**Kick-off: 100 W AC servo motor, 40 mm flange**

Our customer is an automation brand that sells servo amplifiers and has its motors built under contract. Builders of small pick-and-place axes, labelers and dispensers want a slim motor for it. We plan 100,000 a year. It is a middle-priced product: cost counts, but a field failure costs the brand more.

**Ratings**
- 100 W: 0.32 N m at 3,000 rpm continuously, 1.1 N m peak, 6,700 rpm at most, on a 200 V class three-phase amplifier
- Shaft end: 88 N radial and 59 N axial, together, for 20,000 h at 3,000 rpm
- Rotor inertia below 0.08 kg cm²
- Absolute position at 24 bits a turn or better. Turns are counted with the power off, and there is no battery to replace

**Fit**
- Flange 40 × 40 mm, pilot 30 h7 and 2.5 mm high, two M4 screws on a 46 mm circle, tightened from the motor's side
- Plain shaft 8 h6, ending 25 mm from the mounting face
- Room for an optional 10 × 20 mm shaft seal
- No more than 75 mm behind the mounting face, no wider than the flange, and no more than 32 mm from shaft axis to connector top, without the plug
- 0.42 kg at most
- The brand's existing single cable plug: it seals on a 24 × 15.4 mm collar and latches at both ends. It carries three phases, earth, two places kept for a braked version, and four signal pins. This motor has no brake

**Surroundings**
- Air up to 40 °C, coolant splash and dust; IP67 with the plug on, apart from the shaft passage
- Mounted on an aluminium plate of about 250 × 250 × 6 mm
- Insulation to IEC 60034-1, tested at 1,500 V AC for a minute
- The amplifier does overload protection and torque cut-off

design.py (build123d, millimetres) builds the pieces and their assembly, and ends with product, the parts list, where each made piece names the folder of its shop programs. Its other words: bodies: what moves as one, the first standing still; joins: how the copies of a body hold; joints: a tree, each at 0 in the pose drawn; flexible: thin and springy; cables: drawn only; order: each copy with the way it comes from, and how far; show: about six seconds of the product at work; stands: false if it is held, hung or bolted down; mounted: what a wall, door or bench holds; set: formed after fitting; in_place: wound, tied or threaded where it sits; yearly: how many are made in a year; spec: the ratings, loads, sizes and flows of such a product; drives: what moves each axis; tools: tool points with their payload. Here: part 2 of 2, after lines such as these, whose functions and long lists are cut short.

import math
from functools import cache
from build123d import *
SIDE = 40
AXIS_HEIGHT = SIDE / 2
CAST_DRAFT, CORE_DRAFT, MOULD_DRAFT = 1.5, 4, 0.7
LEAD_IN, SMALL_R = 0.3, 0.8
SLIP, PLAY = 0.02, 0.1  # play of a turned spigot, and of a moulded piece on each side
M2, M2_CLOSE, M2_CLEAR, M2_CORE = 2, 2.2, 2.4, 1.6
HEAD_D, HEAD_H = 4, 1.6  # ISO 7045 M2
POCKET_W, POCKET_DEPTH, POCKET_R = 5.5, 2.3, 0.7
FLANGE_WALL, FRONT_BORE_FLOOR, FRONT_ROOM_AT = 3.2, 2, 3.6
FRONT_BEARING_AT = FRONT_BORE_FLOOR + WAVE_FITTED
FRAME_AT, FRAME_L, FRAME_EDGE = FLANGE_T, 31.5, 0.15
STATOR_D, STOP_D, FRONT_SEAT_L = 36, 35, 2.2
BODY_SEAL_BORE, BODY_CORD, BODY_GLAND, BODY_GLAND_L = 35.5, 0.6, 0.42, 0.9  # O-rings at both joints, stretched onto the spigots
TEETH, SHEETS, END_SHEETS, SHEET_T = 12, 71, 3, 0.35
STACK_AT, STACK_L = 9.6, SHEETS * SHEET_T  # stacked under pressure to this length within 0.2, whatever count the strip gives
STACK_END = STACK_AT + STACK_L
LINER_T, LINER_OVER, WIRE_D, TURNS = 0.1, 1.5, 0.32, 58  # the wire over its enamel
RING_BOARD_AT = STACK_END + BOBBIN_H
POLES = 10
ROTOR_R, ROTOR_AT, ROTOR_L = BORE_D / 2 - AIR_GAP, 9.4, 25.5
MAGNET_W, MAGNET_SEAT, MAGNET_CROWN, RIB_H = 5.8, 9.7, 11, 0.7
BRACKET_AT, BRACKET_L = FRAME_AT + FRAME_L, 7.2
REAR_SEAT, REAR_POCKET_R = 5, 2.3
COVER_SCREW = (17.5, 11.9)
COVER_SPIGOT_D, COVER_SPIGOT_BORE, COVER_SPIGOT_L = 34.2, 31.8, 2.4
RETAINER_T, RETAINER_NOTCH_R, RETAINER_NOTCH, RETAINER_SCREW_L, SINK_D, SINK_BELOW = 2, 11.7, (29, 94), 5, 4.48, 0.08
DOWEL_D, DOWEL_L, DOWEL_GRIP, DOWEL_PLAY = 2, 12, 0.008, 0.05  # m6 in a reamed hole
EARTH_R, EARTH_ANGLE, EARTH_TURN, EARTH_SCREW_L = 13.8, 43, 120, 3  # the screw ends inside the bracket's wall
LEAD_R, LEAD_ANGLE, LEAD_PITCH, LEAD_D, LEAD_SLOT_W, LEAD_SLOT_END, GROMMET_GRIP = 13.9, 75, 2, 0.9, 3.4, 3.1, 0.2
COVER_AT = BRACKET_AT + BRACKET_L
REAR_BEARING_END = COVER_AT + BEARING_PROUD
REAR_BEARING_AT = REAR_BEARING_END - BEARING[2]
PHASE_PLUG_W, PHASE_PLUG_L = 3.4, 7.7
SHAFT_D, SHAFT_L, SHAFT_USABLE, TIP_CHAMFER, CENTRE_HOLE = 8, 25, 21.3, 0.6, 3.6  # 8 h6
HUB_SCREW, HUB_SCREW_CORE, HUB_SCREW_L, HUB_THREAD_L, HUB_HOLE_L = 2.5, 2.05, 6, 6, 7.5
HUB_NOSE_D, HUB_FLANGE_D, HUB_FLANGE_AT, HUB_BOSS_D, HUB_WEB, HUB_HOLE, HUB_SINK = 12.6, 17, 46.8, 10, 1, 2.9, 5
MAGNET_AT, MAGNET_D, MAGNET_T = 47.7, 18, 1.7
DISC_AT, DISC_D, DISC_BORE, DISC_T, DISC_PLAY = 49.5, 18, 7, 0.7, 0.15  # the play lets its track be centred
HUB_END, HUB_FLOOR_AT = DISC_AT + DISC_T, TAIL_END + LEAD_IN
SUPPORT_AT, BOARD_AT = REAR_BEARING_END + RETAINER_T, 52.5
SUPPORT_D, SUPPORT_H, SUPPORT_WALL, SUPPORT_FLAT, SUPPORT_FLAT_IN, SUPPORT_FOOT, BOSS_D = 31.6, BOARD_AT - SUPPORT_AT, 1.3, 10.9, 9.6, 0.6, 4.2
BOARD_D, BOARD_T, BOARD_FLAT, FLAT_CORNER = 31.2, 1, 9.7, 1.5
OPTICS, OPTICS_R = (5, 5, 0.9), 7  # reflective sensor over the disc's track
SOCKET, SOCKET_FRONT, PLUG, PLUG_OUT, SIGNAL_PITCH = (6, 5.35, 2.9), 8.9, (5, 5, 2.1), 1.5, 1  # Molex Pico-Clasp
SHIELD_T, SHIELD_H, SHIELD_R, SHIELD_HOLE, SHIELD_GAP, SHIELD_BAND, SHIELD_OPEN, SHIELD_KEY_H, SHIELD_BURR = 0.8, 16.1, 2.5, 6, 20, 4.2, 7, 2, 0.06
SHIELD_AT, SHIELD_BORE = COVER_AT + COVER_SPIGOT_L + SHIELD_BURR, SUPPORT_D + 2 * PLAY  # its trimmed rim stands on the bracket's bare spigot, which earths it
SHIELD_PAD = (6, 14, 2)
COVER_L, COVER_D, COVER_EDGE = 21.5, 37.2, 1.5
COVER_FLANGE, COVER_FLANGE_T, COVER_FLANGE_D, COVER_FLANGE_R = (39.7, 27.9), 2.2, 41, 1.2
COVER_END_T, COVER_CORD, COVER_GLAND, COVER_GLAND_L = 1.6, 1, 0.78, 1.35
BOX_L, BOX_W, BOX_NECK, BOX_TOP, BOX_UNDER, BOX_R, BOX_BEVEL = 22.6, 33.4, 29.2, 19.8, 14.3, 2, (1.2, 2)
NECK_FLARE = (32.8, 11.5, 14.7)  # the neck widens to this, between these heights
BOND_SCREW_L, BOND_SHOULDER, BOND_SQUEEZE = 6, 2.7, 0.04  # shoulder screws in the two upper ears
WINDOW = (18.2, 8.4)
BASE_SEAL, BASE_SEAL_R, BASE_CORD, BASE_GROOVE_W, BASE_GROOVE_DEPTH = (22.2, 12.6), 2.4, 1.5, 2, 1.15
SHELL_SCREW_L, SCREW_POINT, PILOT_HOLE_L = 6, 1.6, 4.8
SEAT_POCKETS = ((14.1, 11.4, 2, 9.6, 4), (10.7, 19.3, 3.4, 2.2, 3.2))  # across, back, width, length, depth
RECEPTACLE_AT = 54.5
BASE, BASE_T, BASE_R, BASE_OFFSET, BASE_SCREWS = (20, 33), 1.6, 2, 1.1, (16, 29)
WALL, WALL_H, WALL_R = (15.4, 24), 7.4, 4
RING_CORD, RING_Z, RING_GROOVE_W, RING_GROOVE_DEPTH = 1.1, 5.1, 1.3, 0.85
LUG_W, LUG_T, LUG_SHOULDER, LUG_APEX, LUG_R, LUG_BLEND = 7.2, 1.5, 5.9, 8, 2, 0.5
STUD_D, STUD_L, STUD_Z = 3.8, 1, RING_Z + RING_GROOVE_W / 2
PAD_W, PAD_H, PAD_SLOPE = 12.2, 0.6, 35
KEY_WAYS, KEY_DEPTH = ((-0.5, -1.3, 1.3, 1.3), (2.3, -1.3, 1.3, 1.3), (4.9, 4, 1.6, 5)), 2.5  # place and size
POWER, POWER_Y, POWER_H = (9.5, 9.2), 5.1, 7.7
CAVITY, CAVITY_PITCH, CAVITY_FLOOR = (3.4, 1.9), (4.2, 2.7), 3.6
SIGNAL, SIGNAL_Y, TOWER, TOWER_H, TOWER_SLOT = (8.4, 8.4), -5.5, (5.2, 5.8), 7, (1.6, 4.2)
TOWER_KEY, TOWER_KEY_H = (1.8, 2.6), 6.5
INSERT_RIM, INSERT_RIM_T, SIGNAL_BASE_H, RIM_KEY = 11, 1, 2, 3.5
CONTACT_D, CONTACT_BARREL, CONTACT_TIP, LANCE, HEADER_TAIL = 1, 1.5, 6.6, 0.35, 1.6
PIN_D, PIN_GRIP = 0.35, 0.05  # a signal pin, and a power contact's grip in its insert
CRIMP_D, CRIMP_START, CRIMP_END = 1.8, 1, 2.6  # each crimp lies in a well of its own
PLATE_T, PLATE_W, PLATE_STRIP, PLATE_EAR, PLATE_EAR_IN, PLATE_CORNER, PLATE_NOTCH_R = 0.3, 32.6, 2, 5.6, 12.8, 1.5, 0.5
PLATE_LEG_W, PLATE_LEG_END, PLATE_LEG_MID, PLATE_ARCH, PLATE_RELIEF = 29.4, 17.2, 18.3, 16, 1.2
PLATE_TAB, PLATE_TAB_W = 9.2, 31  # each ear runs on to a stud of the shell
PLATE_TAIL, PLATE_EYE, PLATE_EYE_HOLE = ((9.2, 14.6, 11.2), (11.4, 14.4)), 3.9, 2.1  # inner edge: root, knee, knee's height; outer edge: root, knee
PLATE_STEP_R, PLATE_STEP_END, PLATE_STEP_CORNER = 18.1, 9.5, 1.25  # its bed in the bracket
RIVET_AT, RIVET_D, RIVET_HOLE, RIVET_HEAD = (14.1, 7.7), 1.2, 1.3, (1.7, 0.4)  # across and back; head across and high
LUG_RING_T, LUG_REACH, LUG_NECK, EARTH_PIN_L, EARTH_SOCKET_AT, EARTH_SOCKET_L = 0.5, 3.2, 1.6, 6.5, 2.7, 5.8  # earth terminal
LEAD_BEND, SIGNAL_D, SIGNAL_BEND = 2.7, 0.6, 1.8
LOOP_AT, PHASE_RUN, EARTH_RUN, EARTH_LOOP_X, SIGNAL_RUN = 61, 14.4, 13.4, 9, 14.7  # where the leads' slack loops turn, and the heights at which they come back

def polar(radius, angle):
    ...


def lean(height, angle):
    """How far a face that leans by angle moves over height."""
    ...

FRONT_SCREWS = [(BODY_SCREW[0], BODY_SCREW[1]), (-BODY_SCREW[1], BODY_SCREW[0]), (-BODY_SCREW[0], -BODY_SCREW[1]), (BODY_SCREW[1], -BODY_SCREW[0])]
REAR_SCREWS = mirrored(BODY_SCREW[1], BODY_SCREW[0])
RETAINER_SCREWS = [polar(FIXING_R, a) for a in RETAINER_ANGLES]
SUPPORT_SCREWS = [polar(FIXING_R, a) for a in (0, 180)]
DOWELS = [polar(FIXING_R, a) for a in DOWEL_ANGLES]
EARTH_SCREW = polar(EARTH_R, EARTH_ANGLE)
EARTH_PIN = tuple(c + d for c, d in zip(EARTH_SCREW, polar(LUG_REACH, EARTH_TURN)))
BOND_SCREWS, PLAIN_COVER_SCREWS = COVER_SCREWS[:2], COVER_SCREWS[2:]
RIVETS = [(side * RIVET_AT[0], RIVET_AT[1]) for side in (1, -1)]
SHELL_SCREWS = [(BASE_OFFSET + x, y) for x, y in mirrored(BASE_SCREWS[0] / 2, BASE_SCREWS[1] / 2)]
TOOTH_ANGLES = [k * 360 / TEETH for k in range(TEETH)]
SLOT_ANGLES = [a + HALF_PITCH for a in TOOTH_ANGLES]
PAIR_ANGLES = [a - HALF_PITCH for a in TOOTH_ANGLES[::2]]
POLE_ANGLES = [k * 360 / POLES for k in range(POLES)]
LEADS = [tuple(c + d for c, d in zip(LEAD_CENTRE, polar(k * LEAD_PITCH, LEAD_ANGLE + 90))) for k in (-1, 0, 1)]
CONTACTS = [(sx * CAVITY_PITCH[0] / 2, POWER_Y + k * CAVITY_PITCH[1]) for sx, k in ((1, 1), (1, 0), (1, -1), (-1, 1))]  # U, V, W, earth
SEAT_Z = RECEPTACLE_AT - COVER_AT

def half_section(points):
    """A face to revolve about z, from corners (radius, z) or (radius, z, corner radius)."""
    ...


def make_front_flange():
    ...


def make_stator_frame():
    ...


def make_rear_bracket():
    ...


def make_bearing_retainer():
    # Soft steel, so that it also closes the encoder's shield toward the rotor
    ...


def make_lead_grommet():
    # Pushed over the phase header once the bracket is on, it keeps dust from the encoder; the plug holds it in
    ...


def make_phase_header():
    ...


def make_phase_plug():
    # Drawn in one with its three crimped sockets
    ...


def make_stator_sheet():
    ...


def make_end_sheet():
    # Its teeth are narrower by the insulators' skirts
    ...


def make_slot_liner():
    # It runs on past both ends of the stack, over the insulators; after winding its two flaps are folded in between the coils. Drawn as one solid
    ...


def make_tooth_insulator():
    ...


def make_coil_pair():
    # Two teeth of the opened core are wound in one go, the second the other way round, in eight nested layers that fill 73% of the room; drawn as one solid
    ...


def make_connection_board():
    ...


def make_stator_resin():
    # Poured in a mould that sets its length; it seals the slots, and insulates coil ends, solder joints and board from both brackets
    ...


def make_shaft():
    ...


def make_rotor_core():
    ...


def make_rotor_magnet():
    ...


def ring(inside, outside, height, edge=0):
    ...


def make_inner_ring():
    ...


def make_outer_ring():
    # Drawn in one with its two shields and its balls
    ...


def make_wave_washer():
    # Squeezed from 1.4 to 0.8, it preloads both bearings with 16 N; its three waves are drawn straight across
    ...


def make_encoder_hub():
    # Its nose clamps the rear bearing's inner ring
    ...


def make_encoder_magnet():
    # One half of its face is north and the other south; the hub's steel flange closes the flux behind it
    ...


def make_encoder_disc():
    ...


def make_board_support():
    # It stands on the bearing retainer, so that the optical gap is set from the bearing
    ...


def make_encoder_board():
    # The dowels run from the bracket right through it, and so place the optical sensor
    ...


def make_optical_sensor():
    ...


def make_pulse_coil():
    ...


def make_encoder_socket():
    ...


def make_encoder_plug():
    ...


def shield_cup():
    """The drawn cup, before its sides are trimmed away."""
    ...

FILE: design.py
def make_magnetic_shield():
    with BuildPart() as shield:
        add(shield_cup())
        Hole(SHIELD_HOLE / 2)
        # Two side cut-outs; the upper one runs on into the end, for the leads and their loops
        with BuildSketch(Plane.XZ):
            RectangleRounded(SHIELD_GAP, 2 * (SHIELD_H - SHIELD_BAND), SHIELD_R)
        extrude(amount=SUPPORT_D, both=True, mode=Mode.SUBTRACT)
        with BuildSketch():
            with Locations((0, SHIELD_OPEN)):
                RectangleRounded(SHIELD_GAP, SIDE, 2 * SHIELD_T, align=(Align.CENTER, Align.MIN))
        extrude(amount=SHIELD_H, mode=Mode.SUBTRACT)
    return shield.part


def make_shield_pad():
    return ring(*SHIELD_PAD)


# Cover and receptacle

def box_plan(width, length, y):
    """The connector box seen from above, on the plane at height y; its sides lean in behind the flange."""
    tail = width / 2 - lean(length - COVER_FLANGE_T, MOULD_DRAFT)
    with BuildSketch(Plane.XZ.offset(-y)) as plan:
        Polygon((-width / 2, 0), (width / 2, 0), (width / 2, COVER_FLANGE_T), (tail, length), (-tail, length), (-width / 2, COVER_FLANGE_T), align=None)
        fillet(plan.vertices().group_by(Axis.Y)[0] + plan.vertices().group_by(Axis.Y)[-1], BOX_R)
    return plan.sketch


@cache
def cover_room():
    """The inside of the cup, with the gland of its seal."""
    bore, depth = COVER_SPIGOT_D / 2 + 0.06, COVER_L - COVER_END_T
    gland = COVER_SPIGOT_D / 2 + COVER_GLAND
    with BuildPart() as room:
        revolve(half_section([(0, 0), (gland + LEAD_IN / 2, 0), (gland, LEAD_IN), (gland, COVER_GLAND_L), (bore, COVER_GLAND_L), (bore - lean(depth, MOULD_DRAFT), depth, SMALL_R), (0, depth)]))
    return room.part


def plate_recess(grow):
    """The earth plate's bed seen from above: x across the motor, y back from the cover's face."""
    with BuildSketch() as plan:
        Rectangle(BOX_W + 2 * grow, PLATE_TAB + grow, align=(Align.CENTER, Align.MIN))
        with Locations((0, PLATE_STRIP + grow + PLATE_TAB)):
            RectangleRounded(2 * (PLATE_EAR_IN - grow), 2 * PLATE_TAB, PLATE_CORNER, mode=Mode.SUBTRACT)
    return plan.sketch


@cache
def seat_hollows():
    """All that is sunk into the top of the connector box."""
    top = Plane.XZ.offset(-BOX_TOP)
    with BuildPart() as hollows:
        with BuildSketch(top):
            with Locations((0, SEAT_Z)):
                RectangleRounded(*WINDOW, 1)
        extrude(amount=BOX_TOP / 2, taper=MOULD_DRAFT)
        with BuildSketch(top):
            with Locations((0, SEAT_Z)):
                RectangleRounded(BASE_SEAL[0] + BASE_GROOVE_W, BASE_SEAL[1] + BASE_GROOVE_W, BASE_SEAL_R + BASE_GROOVE_W / 2)
                RectangleRounded(BASE_SEAL[0] - BASE_GROOVE_W, BASE_SEAL[1] - BASE_GROOVE_W, BASE_SEAL_R - BASE_GROOVE_W / 2, mode=Mode.SUBTRACT)
        extrude(amount=BASE_GROOVE_DEPTH)
        # Recess for the earth plate, and a bevel that clears its bend
        with BuildSketch(top):
            add(plate_recess(LEAD_IN))
        extrude(amount=PLATE_T)
        with BuildSketch(Plane.YZ):
            Polygon((BOX_TOP - 2 * PLATE_T, 0), (BOX_TOP, 0), (BOX_TOP, 2 * PLATE_T), align=None)
        extrude(amount=BOX_W / 2, both=True)
        with Locations(top):
            with Locations(*[(y, SEAT_Z + x) for x, y in SHELL_SCREWS]):
                Cylinder(M2_CORE / 2, PILOT_HOLE_L, align=(Align.CENTER, Align.CENTER, Align.MIN))
        # Pockets that keep the walls even
        for across, back, width, length, depth in SEAT_POCKETS:
            with BuildSketch(top):
                with Locations((across, back), (-across, back)):
                    RectangleRounded(width, length, SMALL_R)
            extrude(amount=depth, taper=MOULD_DRAFT)
    return hollows.part


def make_encoder_cover():
    with BuildPart() as cover:
        # Connector box: a head on a neck
        extrude(box_plan(BOX_W, BOX_L, BOX_TOP), BOX_TOP - BOX_UNDER)
        with BuildSketch(Plane.YZ):
            Polygon((BOX_UNDER, COVER_FLANGE_T), (BOX_UNDER + lean(BOX_L, MOULD_DRAFT), BOX_L), (BOX_UNDER, BOX_L), align=None)
            Polygon((BOX_TOP, BOX_L - BOX_BEVEL[0]), (BOX_TOP, BOX_L), (BOX_TOP - BOX_BEVEL[1], BOX_L), align=None)
        extrude(amount=BOX_W, both=True, mode=Mode.SUBTRACT)
        extrude(box_plan(BOX_NECK, COVER_L, BOX_UNDER + 1), BOX_UNDER / 2)
        loft([box_plan(BOX_NECK, COVER_L, NECK_FLARE[1]), box_plan(NECK_FLARE[0], COVER_L, NECK_FLARE[2])], ruled=True)
        # Cup and screw flange
        end = COVER_D / 2 - lean(COVER_L - COVER_FLANGE_T, MOULD_DRAFT)
        revolve(half_section([(0, COVER_FLANGE_T), (COVER_D / 2, COVER_FLANGE_T), (end, COVER_L, COVER_EDGE), (0, COVER_L)]))
        with BuildSketch():
            RectangleRounded(*COVER_FLANGE, COVER_FLANGE_R)
            Circle(COVER_FLANGE_D / 2)
            with Locations((0, BOX_UNDER + PLAY)):
                Rectangle(COVER_FLANGE[0], BOX_UNDER + PLAY + BOX_TOP, align=(Align.CENTER, Align.MAX), mode=Mode.INTERSECT)
            with Locations(*PLAIN_COVER_SCREWS):
                Circle(M2_CLEAR / 2, mode=Mode.SUBTRACT)
            with Locations(*BOND_SCREWS):
                Circle((BOND_SHOULDER + PLAY) / 2, mode=Mode.SUBTRACT)
        extrude(amount=COVER_FLANGE_T)
        add(cover_room(), mode=Mode.SUBTRACT)
        add(seat_hollows(), mode=Mode.SUBTRACT)
    return cover.part


def plate_leg():
    """The earth plate's leg seen along the shaft: an arch over the cover's seal, and two tails that end in eyes at the upper cover screws."""
    (inner_root, inner_knee, low), (outer_root, outer_knee) = PLATE_TAIL
    (x, y), eye = COVER_SCREW, PLATE_EYE / 2
    corners = [(0, PLATE_LEG_MID), (PLATE_ARCH / 2, PLATE_LEG_MID), (PLATE_ARCH / 2, PLATE_LEG_END), (inner_root, PLATE_LEG_END), (inner_knee, low), (x, low), (x, y + eye),
               (outer_knee, y + eye), (outer_root, PLATE_LEG_END), (PLATE_LEG_W / 2, PLATE_LEG_END), (PLATE_LEG_W / 2, BOX_TOP), (0, BOX_TOP)]
    with BuildSketch() as leg:
        Polygon(*corners, align=None)
        for corner in (corners[k] for k in (1, 3, 4, 7, 8, 9)):
            fillet(leg.vertices().sort_by_distance((*corner, 0))[0], PLATE_NOTCH_R)
        with Locations(COVER_SCREW):
            Circle(eye)
        mirror(about=Plane.YZ)
    return leg.sketch


def plate_top():
    """The earth plate's top: a strip, two ears under the shell's front screws, and a tab behind each."""
    with BuildSketch() as top:
        Rectangle(PLATE_LEG_W, 2 * PLATE_T)
        with Locations((0, PLATE_RELIEF)):
            Rectangle(PLATE_W, PLATE_EAR - PLATE_RELIEF, align=(Align.CENTER, Align.MIN))
        Rectangle(PLATE_LEG_W, PLATE_EAR, align=(Align.CENTER, Align.MIN))
        with Locations((0, PLATE_RELIEF)):
            Rectangle(PLATE_TAB_W, PLATE_TAB - PLATE_RELIEF, align=(Align.CENTER, Align.MIN))
        with Locations((0, PLATE_STRIP + PLATE_TAB)):
            RectangleRounded(2 * PLATE_EAR_IN, 2 * PLATE_TAB, PLATE_CORNER, mode=Mode.SUBTRACT)
        fillet([v for v in top.vertices() if abs(v.Y - PLATE_RELIEF) < 0.01 and abs(v.X) < PLATE_TAB_W / 2], PLATE_NOTCH_R)
    return top.sketch


def make_earth_plate():
    # x across the motor, y back from the cover's face, z = 0 on the seat. Riveted to the shell and screwed to the bracket, metal on metal at both ends
    depth, leg, top = BOX_TOP - PLATE_STEP_END, plate_leg(), plate_top()
    face = Plane.XZ.shift_origin((0, 0, -BOX_TOP))
    with BuildPart() as blank:
        with BuildSketch(face):
            add(leg)
            with Locations(*BOND_SCREWS):
                Circle(PLATE_EYE_HOLE / 2, mode=Mode.SUBTRACT)
        extrude(amount=PLATE_T)
        with BuildSketch():
            add(top)
            with Locations(*[(y, SEAT_Z + x) for x, y in SHELL_SCREWS if x < 0]):
                Circle(M2_CLEAR / 2, mode=Mode.SUBTRACT)
            with Locations(*RIVETS):
                Circle(RIVET_HOLE / 2, mode=Mode.SUBTRACT)
        extrude(amount=-2 * PLATE_T)
    with BuildPart() as plate:
        with BuildSketch(Plane.YZ) as section:
            Polygon((-PLATE_T, -depth), (0, -depth), (0, -PLATE_T), (PLATE_TAB, -PLATE_T), (PLATE_TAB, 0), (-PLATE_T, 0), align=None)
            fillet(section.vertices().sort_by_distance((0, -PLATE_T, 0))[0], PLATE_T)
            fillet(section.vertices().sort_by_distance((-PLATE_T, 0, 0))[0], 2 * PLATE_T)
        extrude(amount=SIDE, both=True)
        add(blank.part, mode=Mode.INTERSECT)
    return plate.part


def insert_rim(size, grow=0):
    """The rim of an insert of that size, cut back at one corner so that it enters the shell one way only."""
    with BuildSketch() as rim:
        RectangleRounded(INSERT_RIM + 2 * grow, size[1] + 2 * grow, SMALL_R)
        with Locations((size[0] / 2 + grow, size[1] / 2 - RIM_KEY + grow)):
            Rectangle(INSERT_RIM, INSERT_RIM, align=Align.MIN, mode=Mode.SUBTRACT)
    return rim.sketch


@cache
def shell_windows():
    """The two windows for the inserts, and the recess for their rims."""
    with BuildPart() as windows:
        with BuildSketch(Plane.XY.offset(INSERT_RIM_T + PLAY)):
            for (length, width), y in ((POWER, POWER_Y), (SIGNAL, SIGNAL_Y)):
                with Locations((0, y)):
                    RectangleRounded(length + 2 * PLAY, width + 2 * PLAY, SMALL_R)
        extrude(amount=WALL_H, taper=-CAST_DRAFT)
        # Key ways for the plug
        with BuildSketch(Plane.XY.offset(WALL_H)):
            for x, y, length, width in KEY_WAYS:
                with Locations((x, y)):
                    RectangleRounded(length, width, LEAD_IN)
        extrude(amount=-KEY_DEPTH, taper=CAST_DRAFT)
        with BuildSketch():
            for size, y in ((POWER, POWER_Y), (SIGNAL, SIGNAL_Y)):
                with Locations((0, y)):
                    add(insert_rim(size, 2 * PLAY))
        extrude(amount=INSERT_RIM_T + PLAY, taper=CORE_DRAFT)
    return windows.part


def shell_casting():
    """The shell with its two rivet studs as cast."""
    stud_l = (RIVET_HOLE ** 2 * PLATE_T + RIVET_HEAD[0] ** 2 * RIVET_HEAD[1]) / RIVET_D ** 2
    with BuildPart() as shell:
        with BuildSketch(Plane.XY.offset(BASE_T)):
            with Locations((BASE_OFFSET, 0)):
                RectangleRounded(*BASE, BASE_R)
        extrude(amount=-BASE_T, taper=CAST_DRAFT)
        with BuildSketch(Plane.XY.offset(BASE_T)):
            RectangleRounded(*WALL, WALL_R)
        extrude(amount=WALL_H - BASE_T)
        chamfer(shell.edges().group_by(Axis.Z)[-1], LEAD_IN)
        # Groove for the plug's seal
        with BuildSketch(Plane.XY.offset(RING_Z)):
            Rectangle(*BASE)
            RectangleRounded(WALL[0] - 2 * RING_GROOVE_DEPTH, WALL[1] - 2 * RING_GROOVE_DEPTH, WALL_R - RING_GROOVE_DEPTH, mode=Mode.SUBTRACT)
        extrude(amount=RING_GROOVE_W / 2, both=True, mode=Mode.SUBTRACT)
        # A lug at each end, on a low web; the plug's lever hooks under the stud on its inner face
        for side in (1, -1):
            with BuildSketch(Plane.XZ.offset(side * (BASE[1] - LUG_T) / 2)) as lug:
                Polygon((-LUG_W / 2, BASE_T), (LUG_W / 2, BASE_T), (LUG_W / 2, LUG_SHOULDER), (0, LUG_APEX), (-LUG_W / 2, LUG_SHOULDER), align=None)
                fillet(lug.vertices().sort_by(Axis.Y)[-1], LUG_R)
                with Locations((0, BASE_T)):
                    Rectangle(LUG_W + 2 * LUG_BLEND, LUG_BLEND, align=(Align.CENTER, Align.MIN))
                with Locations(*[(x * (LUG_W / 2 + LUG_BLEND), BASE_T + LUG_BLEND) for x in (1, -1)]):
                    Circle(LUG_BLEND, mode=Mode.SUBTRACT)
            extrude(amount=LUG_T / 2, both=True)
            with Locations((0, side * ((BASE[1] - STUD_L) / 2 - LUG_T), STUD_Z)):
                Cylinder(STUD_D / 2, STUD_L, rotation=(90, 0, 0))
        with Locations((0, 0, BASE_T)):
            Box(LUG_W, BASE[1] - LUG_T, PAD_H, align=(Align.CENTER, Align.CENTER, Align.MIN))
        # Pad on which the plug lands
        with BuildSketch(Plane.YZ):
            with Locations((0, BASE_T)):
                Trapezoid(PAD_W, PAD_H, PAD_SLOPE, align=(Align.CENTER, Align.MIN))
        extrude(amount=BASE_OFFSET - BASE[0] / 2)
        add(shell_windows(), mode=Mode.SUBTRACT)
        with BuildSketch(Plane.XY.offset(BASE_T)):
            with Locations(*SHELL_SCREWS):
                Circle(M2_CLOSE / 2)
        extrude(amount=-BASE_T, taper=-CORE_DRAFT, mode=Mode.SUBTRACT)
        with Locations(*[(back - SEAT_Z, across) for across, back in RIVETS]):
            Cylinder(RIVET_D / 2, stud_l, align=(Align.CENTER, Align.CENTER, Align.MAX))
    return shell.part


def make_receptacle_shell():
    # Its studs are upset over the earth plate
    casting, hole, head, end = shell_casting(), RIVET_HOLE / 2, RIVET_HEAD[0] / 2, -PLATE_T - RIVET_HEAD[1]
    with BuildPart() as rivet:
        revolve(half_section([(0, 0), (hole, 0), (hole, -PLATE_T), (head, -PLATE_T), (head, end), (0, end)]))
    with BuildPart() as shell:
        add(casting)
        split(bisect_by=Plane.XY)
        with Locations(*[(back - SEAT_Z, across) for across, back in RIVETS]):
            add(rivet.part)
    return shell.part


def make_power_insert():
    # Six cavities: U, V, W, earth, and two that only a braked motor fills
    with BuildPart() as insert:
        extrude(insert_rim(POWER), INSERT_RIM_T)
        with BuildSketch(Plane.XY.offset(INSERT_RIM_T)):
            RectangleRounded(*POWER, SMALL_R)
        extrude(amount=POWER_H - INSERT_RIM_T, taper=MOULD_DRAFT)
        with BuildSketch(Plane.XY.offset(POWER_H)):
            with GridLocations(*CAVITY_PITCH, 2, 3):
                RectangleRounded(*CAVITY, SMALL_R / 2)
        extrude(amount=CAVITY_FLOOR - POWER_H, taper=MOULD_DRAFT, mode=Mode.SUBTRACT)
        with Locations(*[(x, y - POWER_Y) for x, y in CONTACTS]):
            Hole(CONTACT_BARREL / 2)
            Cylinder(CRIMP_D / 2 + PLAY, CRIMP_END, align=(Align.CENTER, Align.CENTER, Align.MIN), mode=Mode.SUBTRACT)
    return insert.part


def make_signal_insert():
    with BuildPart() as insert:
        extrude(insert_rim(SIGNAL), INSERT_RIM_T)
        with BuildSketch(Plane.XY.offset(INSERT_RIM_T)):
            RectangleRounded(*SIGNAL, SMALL_R)
        extrude(amount=SIGNAL_BASE_H - INSERT_RIM_T)
        # Tower, with a rib on one side that keys the plug
        with BuildSketch(Plane.XY.offset(SIGNAL_BASE_H)):
            RectangleRounded(*TOWER, SMALL_R)
        extrude(amount=TOWER_H - SIGNAL_BASE_H, taper=MOULD_DRAFT)
        with BuildSketch(Plane.XY.offset(SIGNAL_BASE_H)):
            with Locations((TOWER[0] / 2, 0)):
                RectangleRounded(*TOWER_KEY, 2 * LEAD_IN)
        extrude(amount=TOWER_KEY_H - SIGNAL_BASE_H, taper=MOULD_DRAFT)
        with BuildSketch():
            Rectangle(*TOWER_SLOT)
        extrude(amount=SIGNAL_BASE_H, mode=Mode.SUBTRACT)
        with BuildSketch(Plane.XY.offset(SIGNAL_BASE_H)):
            RectangleRounded(TOWER_SLOT[0] + 2 * LANCE, TOWER_SLOT[1], LEAD_IN)
        extrude(amount=TOWER_H, taper=-MOULD_DRAFT, mode=Mode.SUBTRACT)
    return insert.part


def lances(width, floor):
    """Two barbs that spring out over the floor of a cavity."""
    with BuildSketch(Plane.XZ) as barbs:
        with Locations((0, floor)):
            Trapezoid(width + 2 * LANCE - PLAY, 3 * LANCE, 60, align=(Align.CENTER, Align.MIN))
    return barbs.sketch


def make_power_contact():
    barrel, crimp, pin = (CONTACT_BARREL + PIN_GRIP) / 2, CRIMP_D / 2, CONTACT_D / 2
    with BuildPart() as contact:
        revolve(half_section([(0, CRIMP_START), (crimp, CRIMP_START), (crimp, CRIMP_END), (barrel, CRIMP_END), (barrel, CAVITY_FLOOR - LEAD_IN), (pin, CAVITY_FLOOR),
                              (pin, CONTACT_TIP - LEAD_IN), (pin - LEAD_IN, CONTACT_TIP), (0, CONTACT_TIP)]))
        extrude(lances(CONTACT_BARREL, CAVITY_FLOOR), LANCE, both=True)
    return contact.part


def make_signal_contacts():
    with BuildPart() as wafer:
        Box(TOWER_SLOT[0] + SLIP, TOWER_SLOT[1] + SLIP, SIGNAL_BASE_H, align=(Align.CENTER, Align.CENTER, Align.MIN))
        Box(TOWER_SLOT[0] + 2 * LANCE, TOWER_SLOT[1], 2 * LANCE, align=(Align.CENTER, Align.CENTER, Align.MAX))
        extrude(lances(TOWER_SLOT[0], SIGNAL_BASE_H), PLAY * 2, both=True)
        with BuildSketch(Plane.XY.offset(-HEADER_TAIL)):
            with GridLocations(0, SIGNAL_PITCH, 1, 4):
                Rectangle(PIN_D, PIN_D)
        extrude(amount=HEADER_TAIL + CONTACT_TIP)
    return wafer.part

def make_earth_terminal():
    with BuildPart() as terminal:
        with BuildSketch():
            Circle(HEAD_D / 2)
            SlotCenterPoint((LUG_REACH / 2, 0), (LUG_REACH, 0), LUG_NECK)
            Circle(M2_CLOSE / 2, mode=Mode.SUBTRACT)
        extrude(amount=LUG_RING_T)
        with Locations((LUG_REACH, 0)):
            Cylinder(CONTACT_D / 2, EARTH_PIN_L, align=(Align.CENTER, Align.CENTER, Align.MIN))
    return terminal.part


def make_earth_socket():
    with BuildPart() as socket:
        Cylinder(CRIMP_D / 2, EARTH_SOCKET_L, align=(Align.CENTER, Align.CENTER, Align.MIN))
        Cylinder((CONTACT_D - SLIP) / 2, EARTH_PIN_L - EARTH_SOCKET_AT, align=(Align.CENTER, Align.CENTER, Align.MIN), mode=Mode.SUBTRACT)
    return socket.part


# Seals and screws

def make_o_ring(bore, cord):
    with BuildPart() as seal:
        Torus((bore + cord) / 2, cord / 2)
    return seal.part


def make_laid_o_ring(length, width, corner, cord):
    """An O-ring as it lies in a groove with four round corners."""
    with BuildSketch() as way:
        RectangleRounded(length, width, corner)
    path = way.wire()
    with BuildPart() as seal:
        with BuildSketch(Plane(path @ 0, z_dir=path % 0)):
            Circle(cord / 2)
        sweep(path=path)
    return seal.part


def make_pan_screw(length, head=HEAD_D, height=HEAD_H, point=(1.5, 0.24)):
    with BuildPart() as screw:
        revolve(half_section([(0, -length), (point[0] / 2, -length), (M2 / 2, point[1] - length), (M2 / 2, 0), (head / 2, 0), (head / 2, height, 0.55 * height), (0, height)]))
        with BuildSketch(Plane.XZ) as wing:
            Polygon((-0.35, height - 1.1), (0.35, height - 1.1), (1.1, height), (-1.1, height), align=None)
        extrude(amount=0.22, both=True, mode=Mode.SUBTRACT)
        extrude(wing.sketch.rotate(Axis.Z, 90), 0.22, both=True, mode=Mode.SUBTRACT)
    return screw.part


def make_bond_screw():
    plain = make_pan_screw(BOND_SCREW_L)
    with BuildPart() as screw:
        add(plain)
        Cylinder(BOND_SHOULDER / 2, COVER_FLANGE_T - BOND_SQUEEZE, align=(Align.CENTER, Align.CENTER, Align.MAX))
    return screw.part


def socket_screw(corners, top, key, depth):
    """A screw from its outline (radius, z), with a hexagon socket."""
    with BuildPart() as screw:
        revolve(half_section(corners))
        with BuildSketch(Plane.XY.offset(top)):
            RegularPolygon(key / 2, 6, major_radius=False)
        extrude(amount=-depth, mode=Mode.SUBTRACT)
    return screw.part


def make_hub_screw():
    shank = HUB_SCREW / 2
    return socket_screw([(0, -HUB_SCREW_L), (shank, -HUB_SCREW_L), (shank, 0), (2.35, 0), (2.35, 0.3), (1.7, 1.1), (0.95, 1.4), (0, 1.4)], 1.4, 1.5, 1)


def make_retainer_screw():
    return socket_screw([(0, -RETAINER_SCREW_L), (M2 / 2, -RETAINER_SCREW_L), (M2 / 2, (M2 - SINK_D) / 2), (SINK_D / 2, 0), (0, 0)], 0, 1.3, 0.8)


def make_dowel():
    with BuildPart() as dowel:
        Cylinder((DOWEL_D + DOWEL_GRIP) / 2, DOWEL_L, align=(Align.CENTER, Align.CENTER, Align.MIN))
        chamfer(dowel.edges().filter_by(GeomType.CIRCLE), DOWEL_D / 10)
    return dowel.part


def on_axis(at, x=0, y=0, turn=0):
    """The place of a piece whose z runs back along the shaft."""
    return Location(Plane((at, x, AXIS_HEIGHT + y), x_dir=(0, 1, 0), z_dir=(1, 0, 0))) * Rot(0, 0, turn)


def on_seat(x=0, y=0, z=0):
    """The place of a piece that stands on the cover's connector seat."""
    return Pos(RECEPTACLE_AT + x, y, AXIS_HEIGHT + BOX_TOP + z)


if __name__ == "__main__":
    over = Rot(180, 0, 0)
    sheet, liner, insulator, pair = make_stator_sheet(), make_slot_liner(), make_tooth_insulator(), make_coil_pair()
    end_sheet, inner_ring, outer_ring = make_end_sheet(), make_inner_ring(), make_outer_ring()
    retainer_screw, bond_screw, dowel = make_retainer_screw(), make_bond_screw(), make_dowel()
    magnet, contact, body_seal = make_rotor_magnet(), make_power_contact(), make_o_ring(STATOR_D, BODY_CORD)
    screw = {length: make_pan_screw(length) for length in (EARTH_SCREW_L, 6, 8, 10, 12)}
    shell_screw = make_pan_screw(SHELL_SCREW_L, 3.8, 1.66, (0.4, SCREW_POINT))
    ring_path = [size - 2 * RING_GROOVE_DEPTH + RING_CORD for size in WALL]
    assembly = Compound(children=[
        on_axis(FRAME_AT) * make_stator_frame(),  # Stator frame-1
        on_axis(0) * make_front_flange(),  # Front flange-1
        on_axis(BRACKET_AT) * make_rear_bracket(),  # Rear bracket-1
        on_axis(COVER_AT) * make_encoder_cover(),  # Encoder cover-1
        *[on_axis(STACK_AT + k * SHEET_T) * sheet for k in range(END_SHEETS, SHEETS - END_SHEETS)],  # Stator sheet
        *[on_axis(STACK_AT + k * SHEET_T) * end_sheet for k in (*range(END_SHEETS), *range(SHEETS - END_SHEETS, SHEETS))],  # End sheet
        *[on_axis(STACK_AT, turn=a) * liner for a in SLOT_ANGLES],  # Slot liner
        *[on_axis(STACK_END, turn=a) * insulator for a in TOOTH_ANGLES],  # Tooth insulator
        *[on_axis(STACK_AT, turn=a) * over * insulator for a in TOOTH_ANGLES],  # Tooth insulator
        *[on_axis(STACK_AT + STACK_L / 2, turn=a) * pair for a in PAIR_ANGLES],  # Coil pair
        on_axis(RING_BOARD_AT) * make_connection_board(),  # Connection board-1
        on_axis(COVER_AT) * make_phase_header(),  # Phase header-1
        on_axis(COVER_AT) * make_phase_plug(),  # Phase plug-1
        on_axis(STACK_AT) * make_stator_resin(),  # Stator resin-1
        on_axis(0) * make_shaft(),  # Shaft-1
        on_axis(ROTOR_AT) * make_rotor_core(),  # Rotor core-1
        *[on_axis(ROTOR_AT, *polar(MAGNET_SEAT, a), a) * magnet for a in POLE_ANGLES],  # Rotor magnet
        on_axis(FRONT_BEARING_AT) * inner_ring,  # Front bearing inner ring-1
        on_axis(FRONT_BEARING_AT) * outer_ring,  # Front bearing outer ring-1
        on_axis(REAR_BEARING_AT) * inner_ring,  # Rear bearing inner ring-1
        on_axis(REAR_BEARING_AT) * outer_ring,  # Rear bearing outer ring-1
        on_axis(FRONT_BORE_FLOOR) * make_wave_washer(),  # Wave washer-1
        on_axis(REAR_BEARING_END) * make_bearing_retainer(),  # Bearing retainer-1
        *[on_axis(BOARD_AT + BOARD_T - DOWEL_L, x, y) * dowel for x, y in DOWELS],  # Dowel
        on_axis(COVER_AT) * make_lead_grommet(),  # Lead grommet-1
        on_axis(REAR_BEARING_END) * make_encoder_hub(),  # Encoder hub-1
        on_axis(HUB_FLOOR_AT + HUB_WEB) * make_hub_screw(),  # Hub screw-1
        on_axis(MAGNET_AT) * make_encoder_magnet(),  # Encoder magnet-1
        on_axis(DISC_AT) * make_encoder_disc(),  # Encoder disc-1
        on_axis(SUPPORT_AT) * make_board_support(),  # Board support-1
        on_axis(BOARD_AT) * make_encoder_board(),  # Encoder board-1
        on_axis(BOARD_AT, 0, -OPTICS_R) * make_optical_sensor(),  # Optical sensor-1
        on_axis(BOARD_AT + BOARD_T) * make_pulse_coil(),  # Pulse coil-1
        on_axis(BOARD_AT + BOARD_T, SIGNAL_Y, SOCKET_FRONT) * make_encoder_socket(),  # Encoder socket-1
        on_axis(BOARD_AT + BOARD_T, SIGNAL_Y, SOCKET_FRONT) * make_encoder_plug(),  # Encoder plug-1
        on_axis(SHIELD_AT) * make_magnetic_shield(),  # Magnetic shield-1
        on_axis(SHIELD_AT + SHIELD_H) * make_shield_pad(),  # Shield pad-1
        on_axis(COVER_AT, *EARTH_SCREW, EARTH_TURN) * make_earth_terminal(),  # Earth terminal-1
        on_axis(COVER_AT + EARTH_SOCKET_AT, *EARTH_PIN) * make_earth_socket(),  # Earth socket-1
        on_seat(-SEAT_Z) * Rot(0, 0, -90) * make_earth_plate(),  # Earth plate-1
        on_seat() * make_receptacle_shell(),  # Receptacle shell-1
        on_seat(0, POWER_Y) * make_power_insert(),  # Power insert-1
        on_seat(0, SIGNAL_Y) * make_signal_insert(),  # Signal insert-1
        *[on_seat(x, y) * contact for x, y in CONTACTS],  # Power contact
        on_seat(0, SIGNAL_Y) * make_signal_contacts(),  # Signal contacts-1
        on_seat(z=RING_Z) * make_laid_o_ring(*ring_path, WALL_R - RING_GROOVE_DEPTH + RING_CORD / 2, RING_CORD),  # Plug seal-1
        on_seat(z=-BASE_GROOVE_DEPTH / 2) * make_laid_o_ring(*BASE_SEAL[::-1], BASE_SEAL_R, BASE_CORD),  # Base seal-1
        *[on_axis(at) * body_seal for at in (FRAME_AT + BODY_GLAND_L / 2, BRACKET_AT - BODY_GLAND_L / 2)],  # Body seal
        on_axis(COVER_AT + COVER_GLAND_L / 2) * make_o_ring(round(COVER_SPIGOT_D), COVER_CORD),  # Cover seal-1
        *[on_axis(POCKET_DEPTH, x, y, 30) * over * screw[8] for x, y in FRONT_SCREWS],  # Flange screw
        *[on_axis(BRACKET_AT + REAR_SEAT, x, y) * screw[10] for x, y in REAR_SCREWS],  # Bracket screw
        *[on_axis(SUPPORT_AT - SINK_BELOW, x, y) * retainer_screw for x, y in RETAINER_SCREWS],  # Retainer screw
        *[on_axis(BOARD_AT + BOARD_T, x, y) * screw[12] for x, y in SUPPORT_SCREWS],  # Board screw
        on_axis(COVER_AT + LUG_RING_T, *EARTH_SCREW) * screw[EARTH_SCREW_L],  # Earth screw-1
        *[on_axis(COVER_AT + COVER_FLANGE_T, x, y) * screw[6] for x, y in PLAIN_COVER_SCREWS],  # Cover screw
        *[on_axis(COVER_AT + COVER_FLANGE_T - BOND_SQUEEZE, x, y) * bond_screw for x, y in BOND_SCREWS],  # Bond screw
        *[on_seat(x, y, BASE_T) * shell_screw for x, y in SHELL_SCREWS],  # Shell screw
    ])


def copies(name, count, first=1):
    return [f"{name}-{k}" for k in range(first, first + count)]


def made(folder, material, finish):
    return {"folder": folder, "material": material, "finish": finish}


def bought(name, material, finish, grams):
    return {"bought": name, "material": material, "finish": finish, "grams": grams}


def wire(d, finish, *points):
    """A lead through points (distance behind the mounting face, across, above the shaft, direction)."""
    return {"d": d, "finish": finish, "through": [["housing", [at, x, AXIS_HEIGHT + y], list(way)] for at, x, y, way in points]}


def power_lead(colour, start, contact, across, height):
    """From its plug back and down into a loop, which gives 19 mm of slack or more, then forward at that height and up into its contact."""
    (begin, x, y), at = start, RECEPTACLE_AT + contact[0]
    return wire(LEAD_D, f"{colour} plastic", (begin, x, y, BACK), (LOOP_AT - 2 * LEAD_BEND, x, y, BACK), (LOOP_AT, (x + across) / 2, height - 2 * LEAD_BEND, BACK),
                (LOOP_AT + LEAD_BEND, across, height - LEAD_BEND, UP), (LOOP_AT, across, height, FORWARD), (at + LEAD_BEND, across, height, FORWARD),
                (at, contact[1], height + LEAD_BEND, UP), (at, contact[1], BOX_TOP + CRIMP_START, UP))


def signal_lead(colour, across):
    """From the plug to the header in a bow, which gives 16 mm of slack."""
    at, low, top = BOARD_AT + BOARD_T + SOCKET[2] / 2, SOCKET_FRONT + PLUG_OUT, BOX_TOP - HEADER_TAIL
    return wire(SIGNAL_D, f"{colour} plastic", (at, across, low, UP), (at + SIGNAL_BEND, across, low + SIGNAL_BEND, BACK), (LOOP_AT + 1, across, SIGNAL_RUN - 2 * SIGNAL_BEND, BACK),
                (LOOP_AT + 1 + SIGNAL_BEND, across, SIGNAL_RUN - SIGNAL_BEND, UP), (LOOP_AT + 1, across, SIGNAL_RUN, FORWARD),
                (RECEPTACLE_AT + SIGNAL_BEND, across, SIGNAL_RUN, FORWARD), (RECEPTACLE_AT, across, SIGNAL_RUN + SIGNAL_BEND, UP), (RECEPTACLE_AT, across, top, UP))


BACK, FORWARD, UP, DOWN = (1, 0, 0), (-1, 0, 0), (0, 0, 1), (0, 0, -1)
COILS, MAGNETS = copies("Coil pair", len(PAIR_ANGLES)), copies("Rotor magnet", POLES)
SHEET_COPIES = [*copies("End sheet", END_SHEETS), *copies("Stator sheet", SHEETS - 2 * END_SHEETS), *copies("End sheet", END_SHEETS, END_SHEETS + 1)]
LINERS, REAR_INSULATORS, FRONT_INSULATORS = copies("Slot liner", TEETH), copies("Tooth insulator", TEETH), copies("Tooth insulator", TEETH, TEETH + 1)
POWER_CONTACTS = copies("Power contact", len(CONTACTS))
BLACK, RESIN, BOBBIN_RESIN = "#141416", "PBT-GF30 V0", "PPS-GF40"


def put(names, way, travel):
    return {"put": [names] if isinstance(names, str) else names, "from": list(way), "travel": travel}


product = {
    "name": "AC servo motor, 100 W, 40 mm flange",
    "yearly": 100000,
    "pieces": {
        "Stator frame": made("stator_frame", "aluminium 6063-T6", f"{BLACK} paint"),
        "Front flange": made("front_flange", "aluminium A380", "aluminium"),
        "Rear bracket": made("rear_bracket", "aluminium A380", f"{BLACK} paint"),
        "Encoder cover": made("encoder_cover", RESIN, f"{BLACK} plastic"),
        "Stator sheet": made("stator_sheet", "electrical steel M270-35A", "steel"),
        "End sheet": made("end_sheet", "electrical steel M270-35A", "steel"),
        "Tooth insulator": made("tooth_insulator", BOBBIN_RESIN, "#d9d2bd plastic"),
        "Connection board": made("connection_board", "FR4", "green plastic"),
        "Shaft": made("shaft", "steel C45", "steel"),
        "Rotor core": made("rotor_core", "sintered steel", "steel"),
        "Bearing retainer": made("bearing_retainer", "steel DC01", "zinc steel"),
        "Lead grommet": made("lead_grommet", "rubber NBR", "black rubber"),
        "Encoder hub": made("encoder_hub", "free-cutting steel 11SMnPb30", "steel"),
        "Board support": made("board_support", RESIN, "black plastic"),
        "Encoder board": made("encoder_board", "FR4", "green plastic"),
        "Magnetic shield": made("magnetic_shield", "steel DC01", "zinc steel"),
        "Earth plate": made("earth_plate", "brass C260", "brass"),
        "Receptacle shell": {**made("receptacle_shell", "zinc", "nickel"), "set": True},
        "Power insert": made("power_insert", RESIN, "#c8203c plastic"),
        "Signal insert": made("signal_insert", RESIN, "#23262b plastic"),
        "Coil pair": bought(f"solderable enamelled copper wire 0.29 mm, class 180, 2 x {TURNS} turns", "copper", "copper", 4.9),
        "Stator resin": bought("filled epoxy potting resin, class 155", "epoxy", "#4a3524 plastic", 4.5),
        "Slot liner": bought("pre-folded slot liner, class 155 PEN film 0.1 x 21 x 27.9", "PEN", "#e8e2cf plastic", 0.08),
        "Rotor magnet": bought("sintered neodymium magnet N48SH, bread loaf 5.8 x 2.3 x 25.5", "neodymium", "nickel", 2.4),
        "Front bearing inner ring": {"bought": "BEARING 6900"},
        "Front bearing outer ring": {"bought": "BEARING 6900"},
        "Rear bearing inner ring": {"bought": "BEARING 6900"},
        "Rear bearing outer ring": {"bought": "BEARING 6900"},
        "Wave washer": {**bought("bearing preload wave washer 17 x 21.6 x 0.2, free height 1.4, 16 N at 0.8", "spring steel", "blackened steel", 0.2), "flexible": True},
        "Encoder magnet": bought("bonded neodymium ring magnet 18 x 10 x 1.7, Br 0.65 T, magnetised axially with two poles on each face", "neodymium", "dark grey paint", 1.8),
        "Encoder disc": bought("reflective glass code disc 18 x 7 x 0.7", "glass", "chrome", 0.4),
        "Optical sensor": bought("reflective absolute encoder sensor chip with LED, QFN 5 x 5, 26 bit, 125 C", "epoxy", "black plastic", 0.06),
        "Pulse coil": bought("Wiegand pulse coil, surface mount, 14 mm, 125 C", "copper", "copper", 1.1),
        "Encoder socket": bought("Molex Pico-Clasp 202396-0407 socket, 4-pole, 105 C", "PA6", "white plastic", 0.08),
        "Encoder plug": bought("Molex Pico-Clasp 501330-0400 plug, 4-pole, 105 C", "PA6", "white plastic", 0.05),
        "Power contact": bought("crimp pin contact 1.0 mm, with lances, 250 V 7 A", "brass", "gold", 0.08),
        "Signal contacts": bought("4-pole pin header, 1.0 mm pitch", "brass", "gold", 0.06),
        "Phase header": bought("keyed stand-off header, 3-pole, 2 mm pitch, 250 V 5 A, 125 C", "PA6-GF30 V0", "black plastic", 0.15),
        "Phase plug": bought("keyed crimp plug with friction lock, 3-pole, 2 mm pitch, 250 V 5 A, 125 C", "PA6-GF30 V0", "white plastic", 0.25),
        "Earth terminal": bought("earth terminal, M2 ring with locking teeth and upright pin 1.0 mm", "copper", "tin", 0.1),
        "Earth socket": bought("crimp socket contact 1.0 mm with locking spring, 7 A", "phosphor bronze", "tin", 0.08),
        "Plug seal": bought("O-ring 20 x 1.1, NBR 70", "rubber NBR", "black rubber", 0.08),  # squeezed by the skirt of the cable's plug
        "Base seal": bought("O-ring 19 x 1.5, NBR 70", "rubber NBR", "black rubber", 0.14),
        "Shield pad": bought("self-adhesive silicone foam ring 6 x 14 x 2", "foam", "grey rubber", 0.1),
        "Body seal": {"bought": f"ORING {BODY_SEAL_BORE}x{BODY_CORD}", "material": "rubber FKM"},
        "Cover seal": {"bought": "ORING 34x1", "material": "rubber NBR"},
        "Hub screw": {"bought": "ISO7380 M2.5x6"},
        "Dowel": {"bought": "ISO2338 2x12"},
        "Flange screw": {"bought": "ISO7045 M2x8", "finish": "zinc steel"},
        "Bracket screw": {"bought": "ISO7045 M2x10", "finish": "zinc steel"},
        "Retainer screw": {"bought": "ISO10642 M2x5", "finish": "zinc steel"},
        "Board screw": {"bought": "ISO7045 M2x12", "finish": "zinc steel"},
        "Earth screw": {"bought": f"ISO7045 M2x{EARTH_SCREW_L}", "finish": "zinc steel"},
        "Cover screw": {"bought": "ISO7045 M2x6", "finish": "zinc steel"},
        "Bond screw": {**bought("pan head shoulder screw M2 x 6, shoulder 2.7 x 2.16", "steel", "zinc steel", 0.3),
                       "threads": [{"male": True, "d": M2, "pitch": 0.4, "from": [0, 0, BOND_SQUEEZE - COVER_FLANGE_T], "to": [0, 0, -BOND_SCREW_L]}]},
        "Shell screw": {"bought": "TAPPING 2x6", "finish": "zinc steel"},
    },
    "bodies": {
        "housing": ["Stator frame-1"],
        "rotor": ["Shaft-1", "Rotor core-1", *MAGNETS, "Front bearing inner ring-1", "Rear bearing inner ring-1", "Encoder hub-1", "Hub screw-1", "Encoder magnet-1", "Encoder disc-1"],
    },
    "joins": [
        *[[one, other, "weld"] for one, other in zip(SHEET_COPIES, SHEET_COPIES[1:])],  # laser beads down the rim's grooves in the stacking jig, and down the seam once it is shut; no pressed interlocks
        *[[name, "Stator frame-1", "glue"] for name in SHEET_COPIES],  # epoxy, cured hot, so that the frame shrinks onto the stack as it cools
        *[[name, "Stator resin-1", "glue"] for name in (SHEET_COPIES[0], *LINERS, *REAR_INSULATORS, *FRONT_INSULATORS, *COILS, "Connection board-1")],  # potted
        *[[COILS[(k + 1) // 2 % len(COILS)], name, "tie"] for k, name in enumerate(REAR_INSULATORS)],
        *[[name, "Connection board-1", "solder"] for name in (*COILS, "Phase header-1")],
        ["Phase plug-1", "Phase header-1", "press"],  # held by its friction lock
        ["Earth socket-1", "Earth terminal-1", "press"],  # held by its locking spring
        ["Receptacle shell-1", "Earth plate-1", "stake"],
        *[[name, "Rear bracket-1", "press"] for name in copies("Dowel", len(DOWELS))],
        ["Rotor core-1", "Shaft-1", "press"],
        *[[name, "Rotor core-1", "glue"] for name in MAGNETS],
        ["Front bearing inner ring-1", "Shaft-1", "press"],
        ["Rear bearing inner ring-1", "Shaft-1", "press"],
        ["Hub screw-1", "Shaft-1", "glue"],  # threadlocker, which the other machine screws have too
        ["Encoder hub-1", "Shaft-1", "glue"],  # retaining compound, beside the screw
        ["Encoder magnet-1", "Encoder hub-1", "glue"],
        ["Encoder disc-1", "Encoder hub-1", "glue"],  # cured by UV once its track runs true
        ["Lead grommet-1", "Rear bracket-1", "press"],
        *[[name, "Encoder board-1", "solder"] for name in ("Optical sensor-1", "Pulse coil-1", "Encoder socket-1")],
        ["Encoder plug-1", "Encoder socket-1", "press"],  # held by its friction lock
        ["Shield pad-1", "Magnetic shield-1", "glue"],
        *[[name, "Power insert-1", "snap"] for name in POWER_CONTACTS],
        ["Signal contacts-1", "Signal insert-1", "snap"],
    ],
    "joints": [{"name": "shaft", "type": "hinge", "on": "housing", "moves": "rotor", "at": [0, 0, AXIS_HEIGHT], "axis": [1, 0, 0]}],
    # 232 turns a phase give 0.32 N m at 1.2 A and 1.2 N m at 4.6 A, with the magnets at 85 C. 3,000 rpm rated; at 6,700 rpm, the most, the back voltage is 110 V.
    # 4.3 ohms a phase lose 24 W when hot. On a 250 x 250 x 6 aluminium plate in air of 40 C the winding reaches 95 C, the rear bracket 81 C and the encoder board 88 C.
    # At 4.6 A the winding takes 2 s from there to its 155 C; the amplifier's electronic thermal relay trips before that.
    "drives": [{"joint": "shaft", "by": [COILS[0], MAGNETS[0]], "rated": 0.32, "peak": 1.1, "speed": 40200, "brake": False}],
    "tools": [{"on": "Shaft-1", "at": [-SHAFT_L, 0, AXIS_HEIGHT], "payload_kg": 9}],
    # Rail U, V, W: from the amplifier, 200 V class, 1.2 A rated, 4.6 A peak; power contacts 1 to 3, leads, keyed plug, header, connection board, twelve coils in star.
    # The leads are AWG 24 in three layers of ETFE (reinforced insulation, 1,000 V, class 155); the support's screen and fin keep them from the 5 V side.
    # Earth: power contact 4, the longest lead, socket, terminal on its own screw in the rear bracket; the earth plate bonds the shell to the bracket.
    # Rail 5 V: from the amplifier, 0.1 A; signal contacts, AWG 30 leads, keyed plug, encoder board; the serial pair runs beside it.
    # There is no brake, fan or thermistor; the stop button and torque cut-off act in the amplifier.
    "cables": [
        *[power_lead(colour, (COVER_AT + PHASE_PLUG_L, *lead), contact, contact[1], PHASE_RUN) for colour, lead, contact in zip(("red", "white", "black"), LEADS, CONTACTS)],
        power_lead("green", (COVER_AT + EARTH_SOCKET_AT + EARTH_SOCKET_L, *EARTH_PIN), CONTACTS[3], EARTH_LOOP_X, EARTH_RUN),
        *[signal_lead(colour, SIGNAL_Y + k * SIGNAL_PITCH) for k, colour in zip((-1.5, -0.5, 0.5, 1.5), ("red", "black", "blue", "yellow"))],
    ],
    "order": [
        put("Stator frame-1", UP, 0),
        # The welded stack is opened flat to be lined and wound, then rolled shut round a mandrel; drawn shut throughout
        {"group": "stator", "steps": [
            {"put": SHEET_COPIES[:1]},
            *[put(name, BACK, 5) for name in SHEET_COPIES[1:]],
            put(REAR_INSULATORS, BACK, 5), put(FRONT_INSULATORS, FORWARD, 5), put(LINERS, BACK, 35),
            *[{"put": [name], "in_place": "wound"} for name in COILS],  # a comb on the mandrel holds the tinned ends upright until the board is over them
            {"group": "connection board", "steps": [{"put": ["Connection board-1"]}, put("Phase header-1", BACK, 5)]},  # soldered on the side that will face the coils
            put("@connection board", BACK, 5),
            {"put": ["Stator resin-1"], "in_place": "poured"}]},
        put("@stator", BACK, 40),  # each stator has first stood 1,500 V AC against its core and two earthed cups shaped like the brackets
        {"group": "bracket", "steps": [
            {"put": ["Rear bracket-1"]},
            put(copies("Dowel", 2), BACK, 10), put(["Rear bearing inner ring-1", "Rear bearing outer ring-1"], BACK, 20),
            put("Bearing retainer-1", BACK, 15), put(copies("Retainer screw", 3), BACK, 15),
            put("Earth terminal-1", BACK, 15), put("Earth screw-1", BACK, 15), put("Body seal-2", FORWARD, 5)]},
        {"group": "rotor", "steps": [
            {"put": ["Shaft-1"]},
            put("Rotor core-1", BACK, 40), put(MAGNETS, BACK, 40),
            put(["Front bearing inner ring-1", "Front bearing outer ring-1"], FORWARD, 40),
            put("@bracket", BACK, 15)]},  # pressed on by its inner ring, through the retainer
        put("@rotor", BACK, 80),
        put(copies("Bracket screw", 4), BACK, 15), put("Lead grommet-1", BACK, 12),
        {"group": "flange", "steps": [{"put": ["Front flange-1"]}, put("Wave washer-1", BACK, 10), put("Body seal-1", BACK, 5)]},
        put("@flange", FORWARD, 40),
        put(copies("Flange screw", 4), FORWARD, 12),
        {"group": "hub", "steps": [{"put": ["Encoder hub-1"]}, put("Encoder magnet-1", BACK, 5)]},
        put("@hub", BACK, 10), put("Hub screw-1", BACK, 10),
        put("Encoder disc-1", BACK, 5),  # centred under a camera on the turning shaft, to 0.002
        put("Board support-1", BACK, 10),
        {"group": "board", "steps": [{"put": ["Encoder board-1"]}, put("Optical sensor-1", FORWARD, 3), put(["Pulse coil-1", "Encoder socket-1"], BACK, 3)]},
        put("@board", BACK, 15), put(copies("Board screw", 2), BACK, 18),  # the motor is then run, and the angles of poles and magnet and the disc's error are stored
        put("Cover seal-1", BACK, 20), put("Magnetic shield-1", BACK, 18), put("Shield pad-1", BACK, 3),
        # The inserts are loaded on the bench, with their leads and plugs, and the plugs drop through the cover's window
        {"group": "power insert", "steps": [{"put": ["Power insert-1"]}, put(POWER_CONTACTS, DOWN, 8)]},
        {"group": "signal insert", "steps": [{"put": ["Signal insert-1"]}, put("Signal contacts-1", DOWN, 8)]},
        {"group": "shell", "steps": [{"put": ["Earth plate-1"]}, put("Receptacle shell-1", UP, 5), put("Plug seal-1", UP, 5),
                                     put("@power insert", DOWN, 10), put("@signal insert", DOWN, 10)]},
        {"group": "cover", "steps": [{"put": ["Encoder cover-1"]}, put("Base seal-1", UP, 3), put("@shell", UP, 12), put(copies("Shell screw", 4), UP, 10)]},
        # One arm holds the wired cover 15 mm back, while the other sets the three plugs
        put("Earth socket-1", BACK, 5), put("Phase plug-1", BACK, 7), put("Encoder plug-1", UP, 5),
        put("@cover", BACK, 25), put(copies("Bond screw", 2), BACK, 25), put(copies("Cover screw", 2), BACK, 25),
    ],
    "show": [{"move": {"shaft": 90}, "seconds": 0.8}, {"move": {"shaft": -180}, "seconds": 1.2}, {"move": {"shaft": 1440}, "seconds": 3, "steady": True}, {"move": {"shaft": 1080}, "seconds": 1}],
    "stands": False,
    "mounted": ["Front flange-1"],
    "spec": {
        "grams": 370,
        "size": [SHAFT_L + COVER_AT + BOX_L, SIDE, None],
        "volts": 200, "watts": 100, "ip": 67,  # apart from the shaft passage, with the cable's plug on
        "mates": [["Front flange-1", "PCD 46"]],
        "loads": [{"on": "Shaft-1", "newtons": 88, "way": [0, 0, -1], "at": [-SHAFT_L, 0, AXIS_HEIGHT]}, {"on": "Shaft-1", "newtons": 59, "way": [1, 0, 0], "at": [-SHAFT_L, 0, AXIS_HEIGHT]},
                  {"joint": "shaft", "newton_metres": 1.1}],
    },
}
